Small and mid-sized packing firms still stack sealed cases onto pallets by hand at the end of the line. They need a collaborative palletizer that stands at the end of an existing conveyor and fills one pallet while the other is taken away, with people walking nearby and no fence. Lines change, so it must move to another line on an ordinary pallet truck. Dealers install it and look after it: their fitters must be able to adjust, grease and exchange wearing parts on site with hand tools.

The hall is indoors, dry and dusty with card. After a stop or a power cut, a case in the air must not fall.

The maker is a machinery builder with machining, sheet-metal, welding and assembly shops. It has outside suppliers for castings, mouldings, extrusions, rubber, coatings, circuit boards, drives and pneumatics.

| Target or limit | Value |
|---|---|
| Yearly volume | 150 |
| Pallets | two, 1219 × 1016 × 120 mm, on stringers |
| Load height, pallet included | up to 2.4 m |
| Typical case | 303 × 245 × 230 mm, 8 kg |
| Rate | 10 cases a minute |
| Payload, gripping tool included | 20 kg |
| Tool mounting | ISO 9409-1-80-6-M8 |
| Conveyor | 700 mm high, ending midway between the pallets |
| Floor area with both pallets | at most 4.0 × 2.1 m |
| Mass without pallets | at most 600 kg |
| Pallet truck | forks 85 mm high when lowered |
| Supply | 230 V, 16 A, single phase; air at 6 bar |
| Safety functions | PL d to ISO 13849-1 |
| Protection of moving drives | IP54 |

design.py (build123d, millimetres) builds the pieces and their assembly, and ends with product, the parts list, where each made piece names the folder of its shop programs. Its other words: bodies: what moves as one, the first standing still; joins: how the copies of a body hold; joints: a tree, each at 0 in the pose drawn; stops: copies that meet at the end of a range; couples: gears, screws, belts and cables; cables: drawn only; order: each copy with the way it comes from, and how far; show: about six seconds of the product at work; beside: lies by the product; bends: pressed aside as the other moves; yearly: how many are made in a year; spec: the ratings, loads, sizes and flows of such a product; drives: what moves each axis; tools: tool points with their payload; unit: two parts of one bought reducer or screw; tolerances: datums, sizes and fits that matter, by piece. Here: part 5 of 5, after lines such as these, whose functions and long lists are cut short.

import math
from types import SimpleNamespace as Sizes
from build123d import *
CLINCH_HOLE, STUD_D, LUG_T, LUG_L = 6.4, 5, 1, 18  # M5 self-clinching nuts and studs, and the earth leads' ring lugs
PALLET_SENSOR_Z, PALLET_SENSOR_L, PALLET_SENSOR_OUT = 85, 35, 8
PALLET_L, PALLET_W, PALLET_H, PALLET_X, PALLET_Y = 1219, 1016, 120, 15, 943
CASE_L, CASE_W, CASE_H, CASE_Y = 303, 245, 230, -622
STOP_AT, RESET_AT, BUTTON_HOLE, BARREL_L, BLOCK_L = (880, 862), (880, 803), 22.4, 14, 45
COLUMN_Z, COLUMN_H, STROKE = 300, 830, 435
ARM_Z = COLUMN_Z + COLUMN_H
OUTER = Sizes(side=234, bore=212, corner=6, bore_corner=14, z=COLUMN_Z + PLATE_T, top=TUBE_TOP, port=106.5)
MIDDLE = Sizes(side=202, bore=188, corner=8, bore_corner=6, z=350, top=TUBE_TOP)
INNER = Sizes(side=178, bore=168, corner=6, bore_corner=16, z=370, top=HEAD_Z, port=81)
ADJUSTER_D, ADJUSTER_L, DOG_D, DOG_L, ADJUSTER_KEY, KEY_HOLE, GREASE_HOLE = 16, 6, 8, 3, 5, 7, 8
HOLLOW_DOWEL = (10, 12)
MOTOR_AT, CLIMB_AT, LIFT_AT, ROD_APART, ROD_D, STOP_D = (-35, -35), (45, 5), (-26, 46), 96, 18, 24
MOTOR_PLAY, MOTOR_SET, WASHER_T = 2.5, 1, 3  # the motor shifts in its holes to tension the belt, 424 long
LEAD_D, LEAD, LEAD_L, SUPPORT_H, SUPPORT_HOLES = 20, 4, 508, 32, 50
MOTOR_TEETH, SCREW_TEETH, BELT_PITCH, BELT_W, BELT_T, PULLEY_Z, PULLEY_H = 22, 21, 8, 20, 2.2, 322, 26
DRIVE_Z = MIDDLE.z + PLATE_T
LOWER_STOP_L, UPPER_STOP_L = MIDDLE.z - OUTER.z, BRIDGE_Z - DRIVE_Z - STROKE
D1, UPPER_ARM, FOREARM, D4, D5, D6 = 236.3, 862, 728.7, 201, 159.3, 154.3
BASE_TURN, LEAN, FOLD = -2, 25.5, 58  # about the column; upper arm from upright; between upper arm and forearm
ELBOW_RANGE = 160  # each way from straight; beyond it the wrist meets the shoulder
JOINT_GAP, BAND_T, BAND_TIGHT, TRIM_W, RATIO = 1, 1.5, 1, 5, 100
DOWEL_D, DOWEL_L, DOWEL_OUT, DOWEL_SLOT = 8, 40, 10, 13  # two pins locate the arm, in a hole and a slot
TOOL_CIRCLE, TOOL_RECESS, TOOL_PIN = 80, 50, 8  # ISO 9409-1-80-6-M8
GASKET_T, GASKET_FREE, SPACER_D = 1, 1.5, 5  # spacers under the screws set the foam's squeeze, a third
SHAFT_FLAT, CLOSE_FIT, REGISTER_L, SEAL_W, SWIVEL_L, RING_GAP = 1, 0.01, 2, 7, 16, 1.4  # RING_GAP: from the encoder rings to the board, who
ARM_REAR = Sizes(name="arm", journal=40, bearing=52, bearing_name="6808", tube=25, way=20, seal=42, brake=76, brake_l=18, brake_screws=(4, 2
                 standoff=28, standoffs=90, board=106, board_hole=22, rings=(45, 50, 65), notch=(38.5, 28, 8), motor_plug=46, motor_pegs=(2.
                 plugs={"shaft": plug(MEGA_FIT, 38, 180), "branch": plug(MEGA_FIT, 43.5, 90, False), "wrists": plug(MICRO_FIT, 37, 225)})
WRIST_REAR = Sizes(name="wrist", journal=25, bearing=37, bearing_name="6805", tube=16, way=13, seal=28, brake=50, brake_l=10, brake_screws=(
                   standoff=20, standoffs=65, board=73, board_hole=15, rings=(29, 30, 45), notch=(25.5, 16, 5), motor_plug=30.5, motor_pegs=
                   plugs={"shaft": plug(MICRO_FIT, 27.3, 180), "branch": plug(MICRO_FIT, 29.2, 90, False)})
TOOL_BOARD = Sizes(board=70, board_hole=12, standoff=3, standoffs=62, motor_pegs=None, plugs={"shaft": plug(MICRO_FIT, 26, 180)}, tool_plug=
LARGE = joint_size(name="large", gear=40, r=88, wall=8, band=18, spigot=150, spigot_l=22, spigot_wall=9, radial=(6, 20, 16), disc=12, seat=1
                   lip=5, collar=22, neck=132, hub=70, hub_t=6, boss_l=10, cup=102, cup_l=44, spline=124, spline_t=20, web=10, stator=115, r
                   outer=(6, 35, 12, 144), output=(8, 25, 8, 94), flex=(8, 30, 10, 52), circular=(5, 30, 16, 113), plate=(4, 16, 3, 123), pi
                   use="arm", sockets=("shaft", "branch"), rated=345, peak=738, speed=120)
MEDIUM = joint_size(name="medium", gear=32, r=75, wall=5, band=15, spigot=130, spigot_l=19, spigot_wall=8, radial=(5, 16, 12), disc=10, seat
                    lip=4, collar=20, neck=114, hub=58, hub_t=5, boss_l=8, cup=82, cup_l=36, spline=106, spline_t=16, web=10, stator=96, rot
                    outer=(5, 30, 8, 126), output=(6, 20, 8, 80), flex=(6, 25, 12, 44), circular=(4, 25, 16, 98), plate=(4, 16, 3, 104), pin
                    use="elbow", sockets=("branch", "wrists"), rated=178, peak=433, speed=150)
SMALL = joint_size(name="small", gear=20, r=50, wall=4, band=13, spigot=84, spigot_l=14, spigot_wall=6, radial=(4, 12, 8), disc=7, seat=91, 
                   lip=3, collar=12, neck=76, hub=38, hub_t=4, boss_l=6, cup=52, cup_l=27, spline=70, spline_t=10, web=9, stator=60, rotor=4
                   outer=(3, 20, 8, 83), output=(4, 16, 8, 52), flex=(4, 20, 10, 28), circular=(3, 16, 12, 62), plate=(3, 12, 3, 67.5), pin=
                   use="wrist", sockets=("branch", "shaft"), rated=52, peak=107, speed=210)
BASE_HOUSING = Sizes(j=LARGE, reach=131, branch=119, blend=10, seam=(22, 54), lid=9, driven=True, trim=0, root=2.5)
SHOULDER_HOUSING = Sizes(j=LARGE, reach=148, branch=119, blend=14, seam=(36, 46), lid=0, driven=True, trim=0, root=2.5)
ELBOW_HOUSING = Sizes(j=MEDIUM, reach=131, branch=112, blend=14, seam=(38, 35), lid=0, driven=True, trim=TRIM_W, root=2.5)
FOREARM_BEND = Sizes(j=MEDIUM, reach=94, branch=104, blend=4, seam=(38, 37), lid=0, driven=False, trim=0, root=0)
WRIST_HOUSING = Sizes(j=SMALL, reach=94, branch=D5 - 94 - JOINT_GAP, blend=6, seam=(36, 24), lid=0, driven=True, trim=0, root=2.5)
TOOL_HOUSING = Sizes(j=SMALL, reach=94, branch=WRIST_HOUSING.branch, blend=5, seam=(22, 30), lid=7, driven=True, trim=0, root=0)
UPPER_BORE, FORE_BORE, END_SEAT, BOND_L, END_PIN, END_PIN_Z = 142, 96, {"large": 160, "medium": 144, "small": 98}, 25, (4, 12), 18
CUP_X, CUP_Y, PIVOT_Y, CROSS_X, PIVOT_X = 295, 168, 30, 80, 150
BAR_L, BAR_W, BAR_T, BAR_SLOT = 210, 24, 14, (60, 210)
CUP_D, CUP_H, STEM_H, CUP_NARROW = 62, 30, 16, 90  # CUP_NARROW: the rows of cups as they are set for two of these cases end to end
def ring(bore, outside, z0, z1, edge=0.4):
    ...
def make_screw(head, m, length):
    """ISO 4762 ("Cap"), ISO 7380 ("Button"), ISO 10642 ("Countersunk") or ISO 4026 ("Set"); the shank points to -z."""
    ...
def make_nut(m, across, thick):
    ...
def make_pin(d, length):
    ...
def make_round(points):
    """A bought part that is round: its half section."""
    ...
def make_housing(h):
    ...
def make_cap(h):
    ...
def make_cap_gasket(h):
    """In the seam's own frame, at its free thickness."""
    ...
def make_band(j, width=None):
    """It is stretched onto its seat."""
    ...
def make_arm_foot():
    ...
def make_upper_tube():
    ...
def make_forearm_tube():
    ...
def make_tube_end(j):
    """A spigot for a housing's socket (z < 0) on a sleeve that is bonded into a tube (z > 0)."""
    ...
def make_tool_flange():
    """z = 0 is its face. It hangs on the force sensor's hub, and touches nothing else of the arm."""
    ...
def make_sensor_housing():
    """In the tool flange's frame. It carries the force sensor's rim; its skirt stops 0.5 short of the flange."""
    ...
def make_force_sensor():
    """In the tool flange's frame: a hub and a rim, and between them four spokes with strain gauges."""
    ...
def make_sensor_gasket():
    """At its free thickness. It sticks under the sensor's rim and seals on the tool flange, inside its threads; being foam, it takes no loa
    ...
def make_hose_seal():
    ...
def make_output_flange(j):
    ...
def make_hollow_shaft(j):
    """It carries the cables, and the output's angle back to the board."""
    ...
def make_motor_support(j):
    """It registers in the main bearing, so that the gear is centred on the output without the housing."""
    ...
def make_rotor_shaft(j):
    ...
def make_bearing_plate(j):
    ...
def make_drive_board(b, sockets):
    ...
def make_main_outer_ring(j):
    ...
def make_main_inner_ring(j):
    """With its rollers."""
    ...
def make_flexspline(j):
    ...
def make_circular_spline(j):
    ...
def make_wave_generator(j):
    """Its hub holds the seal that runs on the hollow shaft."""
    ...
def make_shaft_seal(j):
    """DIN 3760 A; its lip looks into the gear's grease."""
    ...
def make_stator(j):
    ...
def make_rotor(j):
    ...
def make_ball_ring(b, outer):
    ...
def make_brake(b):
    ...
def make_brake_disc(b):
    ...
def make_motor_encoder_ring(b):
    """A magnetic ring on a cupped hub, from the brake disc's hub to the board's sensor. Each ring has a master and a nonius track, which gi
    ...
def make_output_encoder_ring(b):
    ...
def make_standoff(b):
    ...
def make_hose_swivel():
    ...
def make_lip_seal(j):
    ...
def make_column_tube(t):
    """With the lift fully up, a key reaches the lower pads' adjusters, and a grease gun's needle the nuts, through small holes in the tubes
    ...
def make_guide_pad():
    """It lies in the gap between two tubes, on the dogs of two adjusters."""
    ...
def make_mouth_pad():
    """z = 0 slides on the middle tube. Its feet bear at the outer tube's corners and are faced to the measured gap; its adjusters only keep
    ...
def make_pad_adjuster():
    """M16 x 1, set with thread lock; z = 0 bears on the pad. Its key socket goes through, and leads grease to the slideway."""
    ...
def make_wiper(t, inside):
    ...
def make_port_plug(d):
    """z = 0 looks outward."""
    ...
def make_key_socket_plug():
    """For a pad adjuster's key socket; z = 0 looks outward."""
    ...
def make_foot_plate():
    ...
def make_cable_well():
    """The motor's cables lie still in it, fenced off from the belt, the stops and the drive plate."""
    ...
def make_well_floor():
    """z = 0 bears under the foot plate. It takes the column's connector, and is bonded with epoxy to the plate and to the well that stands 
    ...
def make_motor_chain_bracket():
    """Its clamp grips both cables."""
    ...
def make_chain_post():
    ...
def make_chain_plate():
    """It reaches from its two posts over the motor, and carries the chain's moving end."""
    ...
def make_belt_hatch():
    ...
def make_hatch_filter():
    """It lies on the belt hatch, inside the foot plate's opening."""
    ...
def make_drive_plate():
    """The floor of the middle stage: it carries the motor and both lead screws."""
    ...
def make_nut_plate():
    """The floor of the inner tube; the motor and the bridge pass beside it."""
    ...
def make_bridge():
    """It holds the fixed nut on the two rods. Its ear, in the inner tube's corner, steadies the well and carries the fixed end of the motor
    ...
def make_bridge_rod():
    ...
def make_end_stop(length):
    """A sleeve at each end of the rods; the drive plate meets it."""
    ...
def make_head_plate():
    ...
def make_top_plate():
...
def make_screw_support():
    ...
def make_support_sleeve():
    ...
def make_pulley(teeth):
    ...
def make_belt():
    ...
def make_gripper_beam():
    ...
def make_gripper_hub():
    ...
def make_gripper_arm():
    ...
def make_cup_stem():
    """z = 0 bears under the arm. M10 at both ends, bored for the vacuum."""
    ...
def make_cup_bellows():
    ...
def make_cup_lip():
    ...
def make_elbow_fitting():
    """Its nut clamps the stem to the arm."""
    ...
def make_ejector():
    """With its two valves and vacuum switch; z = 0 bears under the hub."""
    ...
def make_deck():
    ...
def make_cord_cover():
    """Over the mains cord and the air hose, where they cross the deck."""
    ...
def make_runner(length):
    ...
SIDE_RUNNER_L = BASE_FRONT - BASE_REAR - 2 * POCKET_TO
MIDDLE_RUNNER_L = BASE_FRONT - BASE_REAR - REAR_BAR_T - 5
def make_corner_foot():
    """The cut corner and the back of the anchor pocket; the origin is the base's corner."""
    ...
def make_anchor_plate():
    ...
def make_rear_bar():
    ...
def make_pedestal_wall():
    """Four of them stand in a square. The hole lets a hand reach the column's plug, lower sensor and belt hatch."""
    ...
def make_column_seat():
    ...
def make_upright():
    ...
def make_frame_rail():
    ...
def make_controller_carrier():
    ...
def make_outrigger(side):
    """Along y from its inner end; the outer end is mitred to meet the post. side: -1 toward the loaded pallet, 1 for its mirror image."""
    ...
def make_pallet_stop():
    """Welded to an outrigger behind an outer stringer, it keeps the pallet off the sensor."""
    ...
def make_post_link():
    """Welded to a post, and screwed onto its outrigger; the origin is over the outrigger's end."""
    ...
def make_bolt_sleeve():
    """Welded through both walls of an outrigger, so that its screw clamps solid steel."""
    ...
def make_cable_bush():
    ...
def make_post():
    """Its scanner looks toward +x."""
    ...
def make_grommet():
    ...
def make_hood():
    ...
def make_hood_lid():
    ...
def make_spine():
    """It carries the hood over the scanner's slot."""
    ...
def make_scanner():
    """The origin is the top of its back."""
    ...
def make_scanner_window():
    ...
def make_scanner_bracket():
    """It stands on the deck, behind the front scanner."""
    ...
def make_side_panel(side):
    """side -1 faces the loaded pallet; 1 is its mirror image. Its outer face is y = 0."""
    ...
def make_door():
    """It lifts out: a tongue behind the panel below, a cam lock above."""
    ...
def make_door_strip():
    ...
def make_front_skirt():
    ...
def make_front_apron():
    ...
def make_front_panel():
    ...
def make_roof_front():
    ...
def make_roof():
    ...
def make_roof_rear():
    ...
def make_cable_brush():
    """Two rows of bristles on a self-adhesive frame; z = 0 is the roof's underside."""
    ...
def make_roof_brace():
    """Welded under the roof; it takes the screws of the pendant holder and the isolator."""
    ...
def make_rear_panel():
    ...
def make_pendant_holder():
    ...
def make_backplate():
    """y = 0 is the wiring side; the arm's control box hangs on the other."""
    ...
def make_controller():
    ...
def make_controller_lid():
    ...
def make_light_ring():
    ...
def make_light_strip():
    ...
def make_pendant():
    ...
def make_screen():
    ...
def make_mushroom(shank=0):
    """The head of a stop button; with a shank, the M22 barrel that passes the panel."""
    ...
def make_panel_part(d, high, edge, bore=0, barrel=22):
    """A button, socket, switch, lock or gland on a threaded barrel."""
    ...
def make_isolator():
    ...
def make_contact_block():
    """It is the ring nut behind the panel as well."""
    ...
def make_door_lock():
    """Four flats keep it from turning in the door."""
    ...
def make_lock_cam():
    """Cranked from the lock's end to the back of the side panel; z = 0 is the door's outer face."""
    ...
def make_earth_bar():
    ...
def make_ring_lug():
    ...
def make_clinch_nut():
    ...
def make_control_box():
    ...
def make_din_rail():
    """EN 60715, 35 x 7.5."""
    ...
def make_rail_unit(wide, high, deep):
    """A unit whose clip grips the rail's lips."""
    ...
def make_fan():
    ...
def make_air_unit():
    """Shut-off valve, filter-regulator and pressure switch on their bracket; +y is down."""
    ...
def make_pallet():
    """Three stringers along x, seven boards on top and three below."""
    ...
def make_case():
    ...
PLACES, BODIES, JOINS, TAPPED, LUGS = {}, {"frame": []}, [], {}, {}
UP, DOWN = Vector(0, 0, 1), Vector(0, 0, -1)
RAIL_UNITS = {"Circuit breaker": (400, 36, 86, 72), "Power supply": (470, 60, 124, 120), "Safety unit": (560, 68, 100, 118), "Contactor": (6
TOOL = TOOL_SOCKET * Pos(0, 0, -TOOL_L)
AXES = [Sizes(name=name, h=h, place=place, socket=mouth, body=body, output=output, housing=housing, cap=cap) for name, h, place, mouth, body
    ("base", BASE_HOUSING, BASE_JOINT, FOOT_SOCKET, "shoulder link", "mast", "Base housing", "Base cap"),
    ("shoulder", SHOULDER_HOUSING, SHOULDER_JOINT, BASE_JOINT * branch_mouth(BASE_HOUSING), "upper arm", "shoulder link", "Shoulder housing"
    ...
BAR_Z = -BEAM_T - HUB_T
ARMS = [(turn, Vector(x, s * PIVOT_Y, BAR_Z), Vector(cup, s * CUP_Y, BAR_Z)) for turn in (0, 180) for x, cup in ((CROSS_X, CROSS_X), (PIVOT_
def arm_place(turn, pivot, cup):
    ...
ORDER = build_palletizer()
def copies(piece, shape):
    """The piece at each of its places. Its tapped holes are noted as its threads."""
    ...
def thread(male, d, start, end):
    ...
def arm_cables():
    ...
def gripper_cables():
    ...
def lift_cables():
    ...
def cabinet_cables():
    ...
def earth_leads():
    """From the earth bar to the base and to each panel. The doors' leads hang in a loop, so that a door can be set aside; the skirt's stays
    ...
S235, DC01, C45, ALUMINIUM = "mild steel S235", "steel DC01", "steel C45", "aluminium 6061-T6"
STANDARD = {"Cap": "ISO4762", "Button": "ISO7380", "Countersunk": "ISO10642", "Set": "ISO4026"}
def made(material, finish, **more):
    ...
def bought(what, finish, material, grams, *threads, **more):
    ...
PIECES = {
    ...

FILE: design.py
    "Brake disc wrist": bought("spring-applied brake 1 N m, 48 V 5 W", "steel", "steel", 14),
    "Motor encoder ring wrist": bought("magnetic nonius ring 45 on hub, 32 and 31 pole pairs", "blackened steel", "steel", 26),
    "Output encoder ring wrist": bought("magnetic nonius ring 29, 32 and 31 pole pairs", "blackened steel", "ferrite", 4),
    "Standoff wrist": bought("hexagon standoff M3 x 20, male-female", "brass", "brass", 4, thread(True, 3, (0, 0, 0), (0, 0, -6))),
    "Drive board wrist": made("FR4", "green plastic"),
    # Gripper
    "Gripper beam": made(ALUMINIUM, "#1d1e20 anodised aluminium"),
    "Gripper hub": made(ALUMINIUM, "#1d1e20 anodised aluminium"),
    "Gripper arm": made(ALUMINIUM, "#1d1e20 anodised aluminium"),
    "Cup stem": bought("suction cup stem M10, bored 5, with a flow valve that shuts if the cup is open", "aluminium", "aluminium", 18, thread(True, 10, (0, 0, 0), (0, 0, BAR_T + 8)), thread(True, 10, (0, 0, -STEM_H), (0, 0, -STEM_H - 6))),
    "Suction cup bellows": bought("bellows suction cup 62, M10", "#1f9d55 plastic", "TPU", 14, thread(False, 10, (0, 0, 0), (0, 0, -7))),
    "Suction cup lip": bought("bellows suction cup 62, M10", "#e6d21e plastic", "TPU", 4),
    "Elbow fitting": bought("push-in elbow M10 for 6 mm hose", "nickel", "brass", 22),
    "Ejector": bought("vacuum ejector 6 bar with normally open suction valve and blow-off valve, 24 V 1 W each, check valve and vacuum switch", "black plastic", "PA6", 140),
    # What it stacks
    "Pallet": bought("stringer pallet 1219 x 1016", "pine", "pine", 17000, prop=True),
    "Case": bought("sealed case 303 x 245 x 230", "#c49a5c paint", "card", 8000, prop=True),
    **{name: {"bought": f"{STANDARD[name.split()[0]]} {name.split()[2].rstrip(',')}"} for name in PLACES if " screw M" in name}}


def piece_list():
    return {name: {**({} if "bought" in entry else {"folder": name.lower().replace(" ", "_")}), **entry,
                   **({"threads": entry["threads"] + TAPPED.get(name, [])} if "threads" in entry else {})} for name, entry in PIECES.items()}


def plain(value):
    """Vectors as lists."""
    if isinstance(value, dict):
        return {key: plain(item) for key, item in value.items()}
    if isinstance(value, (list, tuple, Vector)):
        return [plain(item) for item in value]
    return round(value, 6) if isinstance(value, float) else value


# ======== The axes
def hinge(name, on_body, moves, place, **more):
    return {"name": name, "type": "hinge", "on": on_body, "moves": moves, "at": place.position, "axis": place.z_axis.direction, **more}


def arm_joints():
    """At the base and the shoulder the housing turns about its own output; further out the output turns."""
    joints, couples, drives = [], [], []
    for a in AXES:
        j, turns_itself, rotor = a.h.j, a in AXES[:2], f"{a.name} rotor"
        limits = [180 - ELBOW_RANGE - FOLD, 180 + ELBOW_RANGE - FOLD] if a.name == "elbow" else [-360, 360]
        joints += [hinge(a.name, *((a.output, a.body) if turns_itself else (a.body, a.output)), a.place, range=limits), hinge(rotor, a.body, rotor, a.place)]
        couples.append({"follows": rotor, "drive": a.name, "ratio": RATIO if turns_itself else -RATIO, "between": a.gear, "unit": True})
        drives.append({"joint": a.name, "by": a.motor, "rated": j.rated, "peak": j.peak, "speed": j.speed, "brake": True})
    return joints, couples, drives


def cup_joints():
    """Each cup slides along its arm's slot, and its elbow's nut clamps it."""
    joints, stops, narrow = [], [], {}
    for k, (turn, pivot, cup) in enumerate(ARMS, 1):
        name, place, out = f"cup {k}", arm_place(turn, pivot, cup), (cup - pivot).length
        ends = [round(BAR_SLOT[0] - 0.25 - out, 2), round(BAR_SLOT[1] + 0.25 - out, 2)]
        joints.append({"name": name, "type": "slide", "on": "tool", "moves": name, "at": (place * Pos(out, 0)).position, "axis": place.x_axis.direction, "range": ends,
                       "holds_by": [f"Elbow fitting-{k}", f"Gripper arm-{k}"]})
        stops += [{"joint": name, "at": end, "between": [f"Cup stem-{k}", f"Gripper arm-{k}"]} for end in ends]
        narrow[name] = round(out * (CUP_NARROW - CUP_Y) / (CUP_Y - PIVOT_Y), 1)
    return joints, stops, narrow


def reach(x, y, z, lift=0, turn=0, tilt=0):
    """The joints' values that bring the cups to a point, with the gripper turned about the upright."""
    out = math.sqrt(x * x + y * y - D4 * D4)
    base = (math.degrees(math.atan2(y, x) - math.atan2(D4, -out)) - BASE_TURN + 180) % 360 - 180
    r, h = out - D5, z - BAR_Z + BAR_T + STEM_H + CUP_H + D6 - ARM_Z - D1 - 2 * lift
    span = math.hypot(r, h)
    fold = math.degrees(math.acos((UPPER_ARM**2 + FOREARM**2 - span**2) / (2 * UPPER_ARM * FOREARM)))
    lean = 90 - math.degrees(math.atan2(h, r) + math.acos((UPPER_ARM**2 + span**2 - FOREARM**2) / (2 * UPPER_ARM * span)))
    values = {"lift": lift, "base": base, "shoulder": LEAN - lean, "elbow": fold - FOLD, "wrist 1": LEAN - lean + fold - FOLD, "wrist 2": tilt, "wrist 3": turn - base - BASE_TURN}
    return {name: round(value, 1) for name, value in values.items()}


CUP_JOINTS, CUP_STOPS, CUPS_NARROW = cup_joints()
PICK, PLACE = (-1000, 0, 930), (PALLET_X - CASE_L - 1, CASE_Y - CASE_W - 1, PALLET_H + CASE_H)
SHOW = [(CUPS_NARROW, 0.6), (reach(*PICK), 1), (reach(*PICK[:2], 1700, lift=300), 1.2), (reach(-500, -1000, 1700, lift=300, tilt=15), 1), (reach(*PLACE[:2], 800), 1.4), (reach(*PLACE), 0.7), (reach(*PLACE[:2], 1300), 0.7)]
ARM_JOINTS, ARM_COUPLES, ARM_DRIVES = arm_joints()


def tolerances():
    """The seats that keep each gear, rotor and output in line, and the pin holes that are reamed through two pieces at assembly."""
    def seat(d, z, size):
        return {"at": (0, d / 2, z), "size": size, "position": 0.025, "ra": 0.8}

    held = {}
    for j in (LARGE, MEDIUM, SMALL):
        b, register = j.rear, seat(j.neck - 1, j.z_ring - REGISTER_L / 2, "h6")
        for piece, face, features in (
                ("Motor support", (j.neck + 2, j.z_ring), [register, seat(j.spline + CLOSE_FIT, j.z_web - 3, "H6"), seat(b.bearing + 0.02, j.z_web + j.web - 3, "H7")]),
                ("Rotor shaft", (b.journal + 1.5, j.z_web + j.web), [seat(b.journal + 0.01, z, "js6") for z in (j.z_web + j.web - 3, j.z_end + 1)]),
                ("Bearing plate", (j.stator + 2, j.z_end), [seat(j.stator + 0.02, j.z_end - 1, "h7"), seat(b.bearing + 0.02, j.z_end + 1, "H7")])):
            held[f"{piece} {j.name}"] = {"general": "ISO 2768-mK", "datums": [(Rot(0, 0, 110) * Pos(face[0] / 2, 0, face[1])).position, features[0]["at"]], "features": features}
    tubes = [("Upper arm tube", LARGE), ("Upper arm tube", MEDIUM), ("Forearm tube", MEDIUM), ("Forearm tube", SMALL)]
    return {**held, "together": [["Foot plate", "Outer tube"], ["Head plate", "Inner tube"], ["Head plate", "Top plate"], *([tube, f"Tube end {j.name}"] for tube, j in tubes)]}


if __name__ == "__main__":
    assembly = Compound(children=[
        *copies("Deck", make_deck()),  # Deck
        *copies("Rear bar", make_rear_bar()),  # Rear bar
        *copies("Middle runner", make_runner(MIDDLE_RUNNER_L)),  # Middle runner
        *copies("Side runner", make_runner(SIDE_RUNNER_L)),  # Side runner
        *copies("Corner foot", make_corner_foot()),  # Corner foot
        *copies("Anchor plate", make_anchor_plate()),  # Anchor plate
        *copies("Pedestal wall", make_pedestal_wall()),  # Pedestal wall
        *copies("Bolt sleeve", make_bolt_sleeve()),  # Bolt sleeve
        *copies("Roof brace", make_roof_brace()),  # Roof brace
        *copies("Column seat", make_column_seat()),  # Column seat
        *copies("Upright", make_upright()),  # Upright
        *copies("Frame rail", make_frame_rail()),  # Frame rail
        *copies("Controller carrier", make_controller_carrier()),  # Controller carrier
        *copies("Outrigger right", make_outrigger(-1)),  # Outrigger right
        *copies("Outrigger left", make_outrigger(1)),  # Outrigger left
        *copies("Scanner post", make_post()),  # Scanner post
        *copies("Hood spine", make_spine()),  # Hood spine
        *copies("Scanner hood", make_hood()),  # Scanner hood
        *copies("Hood lid", make_hood_lid()),  # Hood lid
        *copies("Post link", make_post_link()),  # Post link
        *copies("Pallet stop", make_pallet_stop()),  # Pallet stop
        *copies("Safety scanner", make_scanner()),  # Safety scanner
        *copies("Scanner window", make_scanner_window()),  # Scanner window
        *copies("Pallet sensor", make_round([(0, 0), (18, 0, -0.5), (18, -PALLET_SENSOR_L), (0, -PALLET_SENSOR_L)])),  # Pallet sensor
        *copies("Grommet", make_grommet()),  # Grommet
        *copies("Cable bush", make_cable_bush()),  # Cable bush
        *copies("Side panel right", make_side_panel(-1)),  # Side panel right
        *copies("Side panel left", make_side_panel(1)),  # Side panel left
        *copies("Door", make_door()),  # Door
        *copies("Front skirt", make_front_skirt()),  # Front skirt
        *copies("Front apron", make_front_apron()),  # Front apron
        *copies("Front panel", make_front_panel()),  # Front panel
        *copies("Roof front", make_roof_front()),  # Roof front
        *copies("Roof", make_roof()),  # Roof
        *copies("Roof rear", make_roof_rear()),  # Roof rear
        *copies("Rear panel", make_rear_panel()),  # Rear panel
        *copies("Cord cover", make_cord_cover()),  # Cord cover
        *copies("Scanner bracket", make_scanner_bracket()),  # Scanner bracket
        *copies("Pendant holder", make_pendant_holder()),  # Pendant holder
        *copies("Door strip", make_door_strip()),  # Door strip
        *copies("Back plate", make_backplate()),  # Back plate
        *copies("Motion controller", make_controller()),  # Motion controller
        *copies("Controller lid", make_controller_lid()),  # Controller lid
        *copies("Controller light ring", make_light_ring()),  # Controller light ring
        *copies("Arm control box", make_control_box()),  # Arm control box
        *copies("Pendant", make_pendant()),  # Pendant
        *copies("Pendant screen", make_screen()),  # Pendant screen
        *copies("Pendant stop button", make_mushroom()),  # Pendant stop button
        *copies("Light strip", make_light_strip()),  # Light strip
        *copies("Stop button", make_mushroom(BARREL_L)),  # Stop button
        *copies("Stop legend", make_round(ring(BUTTON_HOLE, 60, 0, 2, 0))),  # Stop legend
        *copies("Reset button", make_panel_part(28, 8, 2)),  # Reset button
        *copies("Mains isolator", make_isolator()),  # Mains isolator
        *copies("Contact block", make_contact_block()),  # Contact block
        *copies("Mains gland", make_panel_part(27, 24, 3, 10, 20)),  # Mains gland
        *copies("Air inlet", make_panel_part(20, 18, 2, 8, 16)),  # Air inlet
        *copies("Pendant socket", make_panel_part(28, 20, 2)),  # Pendant socket
        *copies("Conveyor socket", make_panel_part(28, 20, 2)),  # Conveyor socket
        *copies("Cable brush", make_cable_brush()),  # Cable brush
        *copies("Nut M16", make_nut(16, 19, 4)),  # Nut M16
        *copies("Nut M18", make_nut(18, 24, 4)),  # Nut M18
        *copies("Nut M20", make_nut(20, 24, 5)),  # Nut M20
        *copies("Nut M22", make_nut(22, 27, 5)),  # Nut M22
        *copies("Door lock", make_door_lock()),  # Door lock
        *copies("Lock cam", make_lock_cam()),  # Lock cam
        *copies("DIN rail", make_din_rail()),  # DIN rail
        *copies("Circuit breaker", make_rail_unit(*RAIL_UNITS["Circuit breaker"][1:])),  # Circuit breaker
        *copies("Power supply", make_rail_unit(*RAIL_UNITS["Power supply"][1:])),  # Power supply
        *copies("Safety unit", make_rail_unit(*RAIL_UNITS["Safety unit"][1:])),  # Safety unit
        *copies("Contactor", make_rail_unit(*RAIL_UNITS["Contactor"][1:])),  # Contactor
        *copies("Terminal block", make_rail_unit(*RAIL_UNITS["Terminal block"][1:])),  # Terminal block
        *copies("Earth bar", make_earth_bar()),  # Earth bar
        *copies("Earth stud", make_round([(0, 0), (STUD_D, 0), (STUD_D, 12, -0.6), (0, 12)])),  # Earth stud
        *copies("Earth nut", make_nut(5, 8, 4.7)),  # Earth nut
        *copies("Ring lug", make_ring_lug()),  # Ring lug
        *copies("Clinch nut", make_clinch_nut()),  # Clinch nut
        *copies("Fan", make_fan()),  # Fan
        *copies("Air unit", make_air_unit()),  # Air unit
        *copies("Foot plate", make_foot_plate()),  # Foot plate
        *copies("Head plate", make_head_plate()),  # Head plate
        *copies("Top plate", make_top_plate()),  # Top plate
        *copies("Outer tube", make_column_tube(OUTER)),  # Outer tube
        *copies("Middle tube", make_column_tube(MIDDLE)),  # Middle tube
        *copies("Inner tube", make_column_tube(INNER)),  # Inner tube
        *copies("Drive plate", make_drive_plate()),  # Drive plate
        *copies("Nut plate", make_nut_plate()),  # Nut plate
        *copies("Bridge", make_bridge()),  # Bridge
        *copies("Bridge rod", make_bridge_rod()),  # Bridge rod
        *copies("Lower stop", make_end_stop(LOWER_STOP_L)),  # Lower stop
        *copies("Upper stop", make_end_stop(UPPER_STOP_L)),  # Upper stop
        *copies("Guide pad", make_guide_pad()),  # Guide pad
        *copies("Mouth pad", make_mouth_pad()),  # Mouth pad
        *copies("Pad adjuster", make_pad_adjuster()),  # Pad adjuster
        *copies("Cable well", make_cable_well()),  # Cable well
        *copies("Well floor", make_well_floor()),  # Well floor
        *copies("Chain post", make_chain_post()),  # Chain post
        *copies("Chain plate", make_chain_plate()),  # Chain plate
        *copies("Outer wiper", make_wiper(OUTER, MIDDLE)),  # Outer wiper
        *copies("Middle wiper", make_wiper(MIDDLE, INNER)),  # Middle wiper
        *copies("Key port plug", make_port_plug(KEY_HOLE)),  # Key port plug
        *copies("Grease port plug", make_port_plug(GREASE_HOLE)),  # Grease port plug
        *copies("Key socket plug", make_key_socket_plug()),  # Key socket plug
        *copies("Chain bracket", make_chain_bracket()),  # Chain bracket
        *copies("Hollow dowel", make_round(ring(8.3, HOLLOW_DOWEL[0] + 0.01, -HOLLOW_DOWEL[1] / 2, HOLLOW_DOWEL[1] / 2, 0.3))),  # Hollow dowel
        *copies("Lift motor", make_lift_motor()),  # Lift motor
        *copies("Lift motor shaft", make_motor_shaft()),  # Lift motor shaft
        *copies("Climbing screw", make_lead_screw()),  # Climbing screw
        *copies("Climbing nut", make_lead_nut("Climbing")),  # Climbing nut
        *copies("Climbing catch nut", make_catch_nut()),  # Climbing catch nut
        *copies("Lifting screw", make_lead_screw()),  # Lifting screw
        *copies("Lifting nut", make_lead_nut("Lifting")),  # Lifting nut
        *copies("Lifting catch nut", make_catch_nut()),  # Lifting catch nut
        *copies("Screw support", make_screw_support()),  # Screw support
        *copies("Screw support sleeve", make_support_sleeve()),  # Screw support sleeve
        *copies("Lock nut", make_round(ring(15, 25, 0, 6))),  # Lock nut
        *copies("Parallel key", make_key()),  # Parallel key
        *copies("Motor pulley", make_pulley(MOTOR_TEETH)),  # Motor pulley
        *copies("Screw pulley", make_pulley(SCREW_TEETH)),  # Screw pulley
        *copies("Toothed belt", make_belt()),  # Toothed belt
        *copies("End sensor", make_end_sensor()),  # End sensor
        *copies("Upper end sensor", make_end_sensor()),  # Upper end sensor
        *copies("Motor washer", make_round(ring(5.3, 16, 0, WASHER_T, 0))),  # Motor washer
        *copies("Belt hatch", make_belt_hatch()),  # Belt hatch
        *copies("Hatch filter", make_hatch_filter()),  # Hatch filter
        *copies("Column connector", make_panel_part(24, 20, 2, barrel=18)),  # Column connector
        *copies("Motor chain bracket", make_motor_chain_bracket()),  # Motor chain bracket
        *copies("Grease nipple", make_round([(1.5, -4), (6, -4), (6, 0), (8, 0), (8, 3), (5, 3), (1.5, 1.3)])),  # Grease nipple
        *copies("Arm foot", make_arm_foot()),  # Arm foot
        *copies("Arm socket", make_panel_part(28, 20, 2)),  # Arm socket
        *copies("Air coupling", make_panel_part(20, 14, 2, 6, 16)),  # Air coupling
        *copies("Hose swivel", make_hose_swivel()),  # Hose swivel
        *copies("Base housing", make_housing(BASE_HOUSING)),  # Base housing
        *copies("Base cap", make_cap(BASE_HOUSING)),  # Base cap
        *copies("Base cap gasket", make_cap_gasket(BASE_HOUSING)),  # Base cap gasket
        *copies("Shoulder housing", make_housing(SHOULDER_HOUSING)),  # Shoulder housing
        *copies("Shoulder cap", make_cap(SHOULDER_HOUSING)),  # Shoulder cap
        *copies("Shoulder cap gasket", make_cap_gasket(SHOULDER_HOUSING)),  # Shoulder cap gasket
        *copies("Elbow housing", make_housing(ELBOW_HOUSING)),  # Elbow housing
        *copies("Elbow cap", make_cap(ELBOW_HOUSING)),  # Elbow cap
        *copies("Elbow cap gasket", make_cap_gasket(ELBOW_HOUSING)),  # Elbow cap gasket
        *copies("Forearm bend", make_housing(FOREARM_BEND)),  # Forearm bend
        *copies("Forearm cap", make_cap(FOREARM_BEND)),  # Forearm cap
        *copies("Forearm cap gasket", make_cap_gasket(FOREARM_BEND)),  # Forearm cap gasket
        *copies("Wrist housing", make_housing(WRIST_HOUSING)),  # Wrist housing
        *copies("Wrist cap", make_cap(WRIST_HOUSING)),  # Wrist cap
        *copies("Wrist cap gasket", make_cap_gasket(WRIST_HOUSING)),  # Wrist cap gasket
        *copies("Tool housing", make_housing(TOOL_HOUSING)),  # Tool housing
        *copies("Tool cap", make_cap(TOOL_HOUSING)),  # Tool cap
        *copies("Tool cap gasket", make_cap_gasket(TOOL_HOUSING)),  # Tool cap gasket
        *copies("Cap spacer", make_round(ring(3.2, SPACER_D, -GASKET_T, 0, 0))),  # Cap spacer
        *copies("Upper arm tube", make_upper_tube()),  # Upper arm tube
        *copies("Forearm tube", make_forearm_tube()),  # Forearm tube
        *copies("Tube end large", make_tube_end(LARGE)),  # Tube end large
        *copies("Tube end medium", make_tube_end(MEDIUM)),  # Tube end medium
        *copies("Tube end small", make_tube_end(SMALL)),  # Tube end small
        *copies("Tool flange", make_tool_flange()),  # Tool flange
        *copies("Sensor housing", make_sensor_housing()),  # Sensor housing
        *copies("Sensor gasket", make_sensor_gasket()),  # Sensor gasket
        *copies("Hose seal", make_hose_seal()),  # Hose seal
        *copies("Tool board", make_drive_board(TOOL_BOARD, ["shaft"])),  # Tool board
        *copies("Board spacer", make_round(ring(3.2, 6, 0, TOOL_BOARD.standoff, 0))),  # Board spacer
        *copies("Band large", make_band(LARGE)),  # Band large
        *copies("Band medium", make_band(MEDIUM)),  # Band medium
        *copies("Band small", make_band(SMALL)),  # Band small
        *copies("Trim ring large", make_band(LARGE, TRIM_W)),  # Trim ring large
        *copies("Trim ring medium", make_band(MEDIUM, TRIM_W)),  # Trim ring medium
        *copies("Force sensor", make_force_sensor()),  # Force sensor
        *copies("Tool socket", make_round([(0, -9), (8, -9), (8, 0), (11, 0), (11, 3, -0.5), (0, 3)])),  # Tool socket
        *copies("Dowel pin", make_pin(TOOL_PIN, 20)),  # Dowel pin
        *copies("Dowel pin 4x12", make_pin(*END_PIN)),  # Dowel pin 4x12
        *copies("Dowel pin 6x16", make_pin(*MEDIUM.pin)),  # Dowel pin 6x16
        *copies("Dowel pin 8x40", make_pin(DOWEL_D, DOWEL_L)),  # Dowel pin 8x40
        *copies("Output flange large", make_output_flange(LARGE)),  # Output flange large
        *copies("Hollow shaft large", make_hollow_shaft(LARGE)),  # Hollow shaft large
        *copies("Rotor shaft large", make_rotor_shaft(LARGE)),  # Rotor shaft large
        *copies("Motor support large", make_motor_support(LARGE)),  # Motor support large
        *copies("Bearing plate large", make_bearing_plate(LARGE)),  # Bearing plate large
        *copies("Circular spline large", make_circular_spline(LARGE)),  # Circular spline large
        *copies("Flexspline large", make_flexspline(LARGE)),  # Flexspline large
        *copies("Wave generator large", make_wave_generator(LARGE)),  # Wave generator large
        *copies("Shaft seal large", make_shaft_seal(LARGE)),  # Shaft seal large
        *copies("Main bearing outer ring large", make_main_outer_ring(LARGE)),  # Main bearing outer ring large
        *copies("Main bearing inner ring large", make_main_inner_ring(LARGE)),  # Main bearing inner ring large
        *copies("Stator large", make_stator(LARGE)),  # Stator large
        *copies("Rotor large", make_rotor(LARGE)),  # Rotor large
        *copies("Lip seal large", make_lip_seal(LARGE)),  # Lip seal large
        *copies("Output flange medium", make_output_flange(MEDIUM)),  # Output flange medium
        *copies("Hollow shaft medium", make_hollow_shaft(MEDIUM)),  # Hollow shaft medium
        *copies("Rotor shaft medium", make_rotor_shaft(MEDIUM)),  # Rotor shaft medium
        *copies("Motor support medium", make_motor_support(MEDIUM)),  # Motor support medium
        *copies("Bearing plate medium", make_bearing_plate(MEDIUM)),  # Bearing plate medium
        *copies("Circular spline medium", make_circular_spline(MEDIUM)),  # Circular spline medium
        *copies("Flexspline medium", make_flexspline(MEDIUM)),  # Flexspline medium
        *copies("Wave generator medium", make_wave_generator(MEDIUM)),  # Wave generator medium
        *copies("Shaft seal medium", make_shaft_seal(MEDIUM)),  # Shaft seal medium
        *copies("Main bearing outer ring medium", make_main_outer_ring(MEDIUM)),  # Main bearing outer ring medium
        *copies("Main bearing inner ring medium", make_main_inner_ring(MEDIUM)),  # Main bearing inner ring medium
        *copies("Stator medium", make_stator(MEDIUM)),  # Stator medium

        *copies("Rotor medium", make_rotor(MEDIUM)),  # Rotor medium
        *copies("Lip seal medium", make_lip_seal(MEDIUM)),  # Lip seal medium
        *copies("Output flange small", make_output_flange(SMALL)),  # Output flange small
        *copies("Hollow shaft small", make_hollow_shaft(SMALL)),  # Hollow shaft small
        *copies("Rotor shaft small", make_rotor_shaft(SMALL)),  # Rotor shaft small
        *copies("Motor support small", make_motor_support(SMALL)),  # Motor support small
        *copies("Bearing plate small", make_bearing_plate(SMALL)),  # Bearing plate small
        *copies("Circular spline small", make_circular_spline(SMALL)),  # Circular spline small
        *copies("Flexspline small", make_flexspline(SMALL)),  # Flexspline small
        *copies("Wave generator small", make_wave_generator(SMALL)),  # Wave generator small
        *copies("Shaft seal small", make_shaft_seal(SMALL)),  # Shaft seal small
        *copies("Main bearing outer ring small", make_main_outer_ring(SMALL)),  # Main bearing outer ring small
        *copies("Main bearing inner ring small", make_main_inner_ring(SMALL)),  # Main bearing inner ring small
        *copies("Stator small", make_stator(SMALL)),  # Stator small
        *copies("Rotor small", make_rotor(SMALL)),  # Rotor small
        *copies("Lip seal small", make_lip_seal(SMALL)),  # Lip seal small
        *copies("Ball bearing 6808 outer ring", make_ball_ring(ARM_REAR, True)),  # Ball bearing 6808 outer ring
        *copies("Ball bearing 6808 inner ring", make_ball_ring(ARM_REAR, False)),  # Ball bearing 6808 inner ring
        *copies("Brake arm", make_brake(ARM_REAR)),  # Brake arm
        *copies("Brake disc arm", make_brake_disc(ARM_REAR)),  # Brake disc arm
        *copies("Brake elbow", make_brake(ARM_REAR)),  # Brake elbow
        *copies("Brake disc elbow", make_brake_disc(ARM_REAR)),  # Brake disc elbow
        *copies("Motor encoder ring arm", make_motor_encoder_ring(ARM_REAR)),  # Motor encoder ring arm
        *copies("Output encoder ring arm", make_output_encoder_ring(ARM_REAR)),  # Output encoder ring arm
        *copies("Standoff arm", make_standoff(ARM_REAR)),  # Standoff arm
        *copies("Drive board arm", make_drive_board(ARM_REAR, LARGE.sockets)),  # Drive board arm
        *copies("Drive board elbow", make_drive_board(ARM_REAR, MEDIUM.sockets)),  # Drive board elbow
        *copies("Ball bearing 6805 outer ring", make_ball_ring(WRIST_REAR, True)),  # Ball bearing 6805 outer ring
        *copies("Ball bearing 6805 inner ring", make_ball_ring(WRIST_REAR, False)),  # Ball bearing 6805 inner ring
        *copies("Brake wrist", make_brake(WRIST_REAR)),  # Brake wrist
        *copies("Brake disc wrist", make_brake_disc(WRIST_REAR)),  # Brake disc wrist
        *copies("Motor encoder ring wrist", make_motor_encoder_ring(WRIST_REAR)),  # Motor encoder ring wrist
        *copies("Output encoder ring wrist", make_output_encoder_ring(WRIST_REAR)),  # Output encoder ring wrist
        *copies("Standoff wrist", make_standoff(WRIST_REAR)),  # Standoff wrist
        *copies("Drive board wrist", make_drive_board(WRIST_REAR, SMALL.sockets)),  # Drive board wrist
        *copies("Gripper beam", make_gripper_beam()),  # Gripper beam
        *copies("Gripper hub", make_gripper_hub()),  # Gripper hub
        *copies("Gripper arm", make_gripper_arm()),  # Gripper arm
        *copies("Cup stem", make_cup_stem()),  # Cup stem
        *copies("Suction cup bellows", make_cup_bellows()),  # Suction cup bellows
        *copies("Suction cup lip", make_cup_lip()),  # Suction cup lip
        *copies("Elbow fitting", make_elbow_fitting()),  # Elbow fitting
        *copies("Ejector", make_ejector()),  # Ejector
        *copies("Pallet", make_pallet()),  # Pallet
        *copies("Case", make_case()),  # Case
        *copies("Button screw M3x6", make_screw("Button", 3, 6)),  # Button screw M3x6
        *copies("Button screw M3x10", make_screw("Button", 3, 10)),  # Button screw M3x10
        *copies("Button screw M4x6", make_screw("Button", 4, 6)),  # Button screw M4x6
        *copies("Button screw M4x8", make_screw("Button", 4, 8)),  # Button screw M4x8
        *copies("Button screw M4x12", make_screw("Button", 4, 12)),  # Button screw M4x12
        *copies("Button screw M5x8", make_screw("Button", 5, 8)),  # Button screw M5x8
        *copies("Button screw M5x10", make_screw("Button", 5, 10)),  # Button screw M5x10
        *copies("Button screw M5x12", make_screw("Button", 5, 12)),  # Button screw M5x12
        *copies("Button screw M5x16", make_screw("Button", 5, 16)),  # Button screw M5x16
        *copies("Button screw M6x12", make_screw("Button", 6, 12)),  # Button screw M6x12
        *copies("Cap screw M3x12, thread lock", make_screw("Cap", 3, 12)),  # Cap screw M3x12, thread lock
        *copies("Cap screw M3x16, thread lock", make_screw("Cap", 3, 16)),  # Cap screw M3x16, thread lock
        *copies("Cap screw M3x20, thread lock", make_screw("Cap", 3, 20)),  # Cap screw M3x20, thread lock
        *copies("Cap screw M4x16, thread lock", make_screw("Cap", 4, 16)),  # Cap screw M4x16, thread lock
        *copies("Cap screw M4x20, thread lock", make_screw("Cap", 4, 20)),  # Cap screw M4x20, thread lock
        *copies("Cap screw M4x25, thread lock", make_screw("Cap", 4, 25)),  # Cap screw M4x25, thread lock
        *copies("Cap screw M4x30, thread lock", make_screw("Cap", 4, 30)),  # Cap screw M4x30, thread lock
        *copies("Cap screw M5x10, thread lock", make_screw("Cap", 5, 10)),  # Cap screw M5x10, thread lock
        *copies("Cap screw M5x25, thread lock", make_screw("Cap", 5, 25)),  # Cap screw M5x25, thread lock
        *copies("Cap screw M5x30, thread lock", make_screw("Cap", 5, 30)),  # Cap screw M5x30, thread lock
        *copies("Cap screw M6x16, thread lock", make_screw("Cap", 6, 16)),  # Cap screw M6x16, thread lock
        *copies("Cap screw M6x20, thread lock", make_screw("Cap", 6, 20)),  # Cap screw M6x20, thread lock
        *copies("Cap screw M6x25, thread lock", make_screw("Cap", 6, 25)),  # Cap screw M6x25, thread lock
        *copies("Cap screw M6x30, thread lock", make_screw("Cap", 6, 30)),  # Cap screw M6x30, thread lock
        *copies("Cap screw M6x35, thread lock", make_screw("Cap", 6, 35)),  # Cap screw M6x35, thread lock
        *copies("Cap screw M8x20, thread lock", make_screw("Cap", 8, 20)),  # Cap screw M8x20, thread lock
        *copies("Cap screw M8x25, thread lock", make_screw("Cap", 8, 25)),  # Cap screw M8x25, thread lock
        *copies("Cap screw M8x30, thread lock", make_screw("Cap", 8, 30)),  # Cap screw M8x30, thread lock
        *copies("Cap screw M8x60, thread lock", make_screw("Cap", 8, 60)),  # Cap screw M8x60, thread lock
        *copies("Cap screw M8x80, thread lock", make_screw("Cap", 8, 80)),  # Cap screw M8x80, thread lock
        *copies("Cap screw M10x40, thread lock", make_screw("Cap", 10, 40)),  # Cap screw M10x40, thread lock
        *copies("Cap screw M10x65, thread lock", make_screw("Cap", 10, 65)),  # Cap screw M10x65, thread lock
        *copies("Countersunk screw M4x12, thread lock", make_screw("Countersunk", 4, 12)),  # Countersunk screw M4x12, thread lock
        *copies("Countersunk screw M4x20, thread lock", make_screw("Countersunk", 4, 20)),  # Countersunk screw M4x20, thread lock
        *copies("Countersunk screw M5x16, thread lock", make_screw("Countersunk", 5, 16)),  # Countersunk screw M5x16, thread lock
        *copies("Countersunk screw M5x20, thread lock", make_screw("Countersunk", 5, 20)),  # Countersunk screw M5x20, thread lock
        *copies("Countersunk screw M6x16, thread lock", make_screw("Countersunk", 6, 16)),  # Countersunk screw M6x16, thread lock
        *copies("Countersunk screw M6x20, thread lock", make_screw("Countersunk", 6, 20)),  # Countersunk screw M6x20, thread lock
        *copies("Set screw M5x16, thread lock", make_screw("Set", 5, 16)),  # Set screw M5x16, thread lock
    ])

product = plain({
    "name": "Two-pallet collaborative palletizer",
    "yearly": 150,
    "pieces": piece_list(),
    "bodies": BODIES,
    "joins": JOINS,
    "joints": [
        {"name": "lift", "type": "slide", "on": "frame", "moves": "middle stage", "at": (0, 0, MIDDLE.z), "axis": UP, "range": [0, STROKE]},
        {"name": "upper lift stage", "type": "slide", "on": "middle stage", "moves": "mast", "at": (0, 0, INNER.z), "axis": UP, "range": [0, STROKE]},
        *(hinge(name, "middle stage", name, Pos(*centre, DRIVE_Z)) for name, centre in (("lift motor", MOTOR_AT), ("climbing screw", CLIMB_AT), ("lifting screw", LIFT_AT))),
        *ARM_JOINTS, *CUP_JOINTS],
    "stops": [{"joint": "lift", "at": 0, "between": ["Drive plate-1", "Lower stop-1"]}, {"joint": "lift", "at": STROKE, "between": ["Drive plate-1", "Upper stop-1"]}, *CUP_STOPS],
    "couples": [
        {"follows": "climbing screw", "drive": "lift", "ratio": -360 / LEAD, "between": ["Climbing screw-1", "Climbing nut-1"], "unit": True},
        {"follows": "lift motor", "drive": "climbing screw", "between": ["Motor pulley-1", "Screw pulley-1"], "belt": "Toothed belt-1"},
        {"follows": "lifting screw", "drive": "lift motor", "between": ["Screw pulley-2", "Motor pulley-1"], "belt": "Toothed belt-1"},
        {"follows": "upper lift stage", "drive": "lifting screw", "ratio": -LEAD / 360, "between": ["Lifting nut-1", "Lifting screw-1"], "unit": True},
        *ARM_COUPLES],
    # Both stages move alike, so the top plate goes twice as far and as fast as the middle stage, with half its force: 870 mm; 100 mm/s unloaded,
    # 2000 N at 35 mm/s, 2780 N at a crawl. The screws lock themselves. Weight asks 2160 N of the drive; fully up, with 580 N m over a corner,
    # the greased pads (friction 0.1, rows 216 apart) add 1500 N.
    # The joints' ratings are their gears'. At 80 % the motors give 560, 320 and 68 N m lasting and 760, 440 and 112 N m at peak, and their boards limit them to the gears' peaks.
    "drives": [{"joint": "lift", "by": ["Lift motor-1", "Lift motor shaft-1"], "rated": 2 * 2000, "peak": 2 * 2780, "speed": 50, "brake": True}, *ARM_DRIVES],
    "bends": [["Middle wiper-1", "Inner tube-1"], ["Outer wiper-1", "Middle tube-1"]],
    "tools": [{"on": "Tool flange-1", "at": TOOL.position, "payload_kg": 20}],
    # Mains 230 V 16 A: cord, isolator, breaker, terminal block; from there the arm control box, the 24 V supply and, through the contactor, the lift's drive in the motion controller.
    #   The cord's earth goes from the terminal block to the earth bar, and from there by a lead of its own to the base and to each panel and door.
    # 48 V from the arm control box, 30 A lasting and 60 A for a second, which its controller shares out among the joints and never exceeds: through the drag chain, the socket in the arm's
    #   foot and from drive board to drive board, on three 1.5 mm2 wires and three 23 A pins a pole. At the elbow a 15 A fuse feeds the wrists, on three 0.5 mm2 wires and three 7 A pins a pole.
    #   While the joints brake, the box's chopper and resistor take up to 40 A and hold the rail at 52 V.
    #   The harness is of loose high-flex wires, with a twisted bus pair; 120 ohms end the bus in the control box and on the tool board.
    #   Each board drives its own motor (41, 31 or 12 A at peak in the phases) and 48 V brake by two sleeved leads, and reads both encoder rings with its own sensors.
    #   The tool board, behind its own fuse, makes 24 V 1 A for the force sensor and the tool socket; it switches the ejectors' four valves and reads their two vacuum switches.
    # Stepper drive 10 A, brake 24 V 0.75 A and encoder 5 V: from the motion controller, by one 17-core cable to the column's connector, and on through the well and the motor's drag chain
    #   by two shielded chain cables of 8 mm, rated for bends of 7.5 diameters: 4 x 1 mm2 for the phases, and five pairs for encoder and brake.
    # 24 V 10 A from the rail supply: the fan; the safety unit, and through it the three scanners; the motion controller's logic, and through it the pendant, the light strips,
    #   the lift's two end sensors, the two pallet sensors, the air unit's pressure switch and the conveyor socket (the infeed's case sensor, its run signal and its stop circuit).
    #   Each end signal is closed along the stroke, and opens at its end or if its wire breaks.
    # A scanner that trips opens the safety unit's protective stop: the motors ramp arm and lift down and hold them (category 2). The three stop buttons (the pendant's by way of the
    #   motion controller) ramp them down too; half a second later it drops the contactor (lift) and the control box's 48 V (arm), and the brakes close at rest (category 1).
    #   The lift's second channel is the motion controller's safe torque off, on the cable from the safety unit, which also reads the contactor's mirror contact.
    # Air 6 bar: inlet, air unit, drag chain, the coupling in the arm's foot, each joint's hollow shaft and swivel, ejectors; four hoses from each ejector to its cups.
    #   No valve in it shuts without power, so a case stays held in a stop or a power cut; a pulse of the blow-off valves lets it go.
    "cables": arm_cables() + gripper_cables() + lift_cables() + cabinet_cables() + earth_leads(),
    "order": ORDER,
    "tolerances": tolerances(),
    "show": [{"move": move, "seconds": seconds} for move, seconds in SHOW],
    "beside": ["Pallet-1", "Pallet-2", "Case-1", "Case-2", "Case-3", "Case-4"],
    "spec": {"grams": 520000, "volts": 230, "watts": 1800,  # the mass is an estimate: arm 64 kg, column 56.5 kg, and the steel base and cabinet
             # The vacuum's way through one cup; the other seven are alike, and the hoses carry it on to the ejectors
             "flows": [{"of": "air", "in": (PLACES["Cup stem"][0] * Pos(0, 0, 3 - STEM_H - CUP_H)).position, "out": (PLACES["Elbow fitting"][0] * Pos(-16, 0, 20)).position, "bore": 4}]},
})
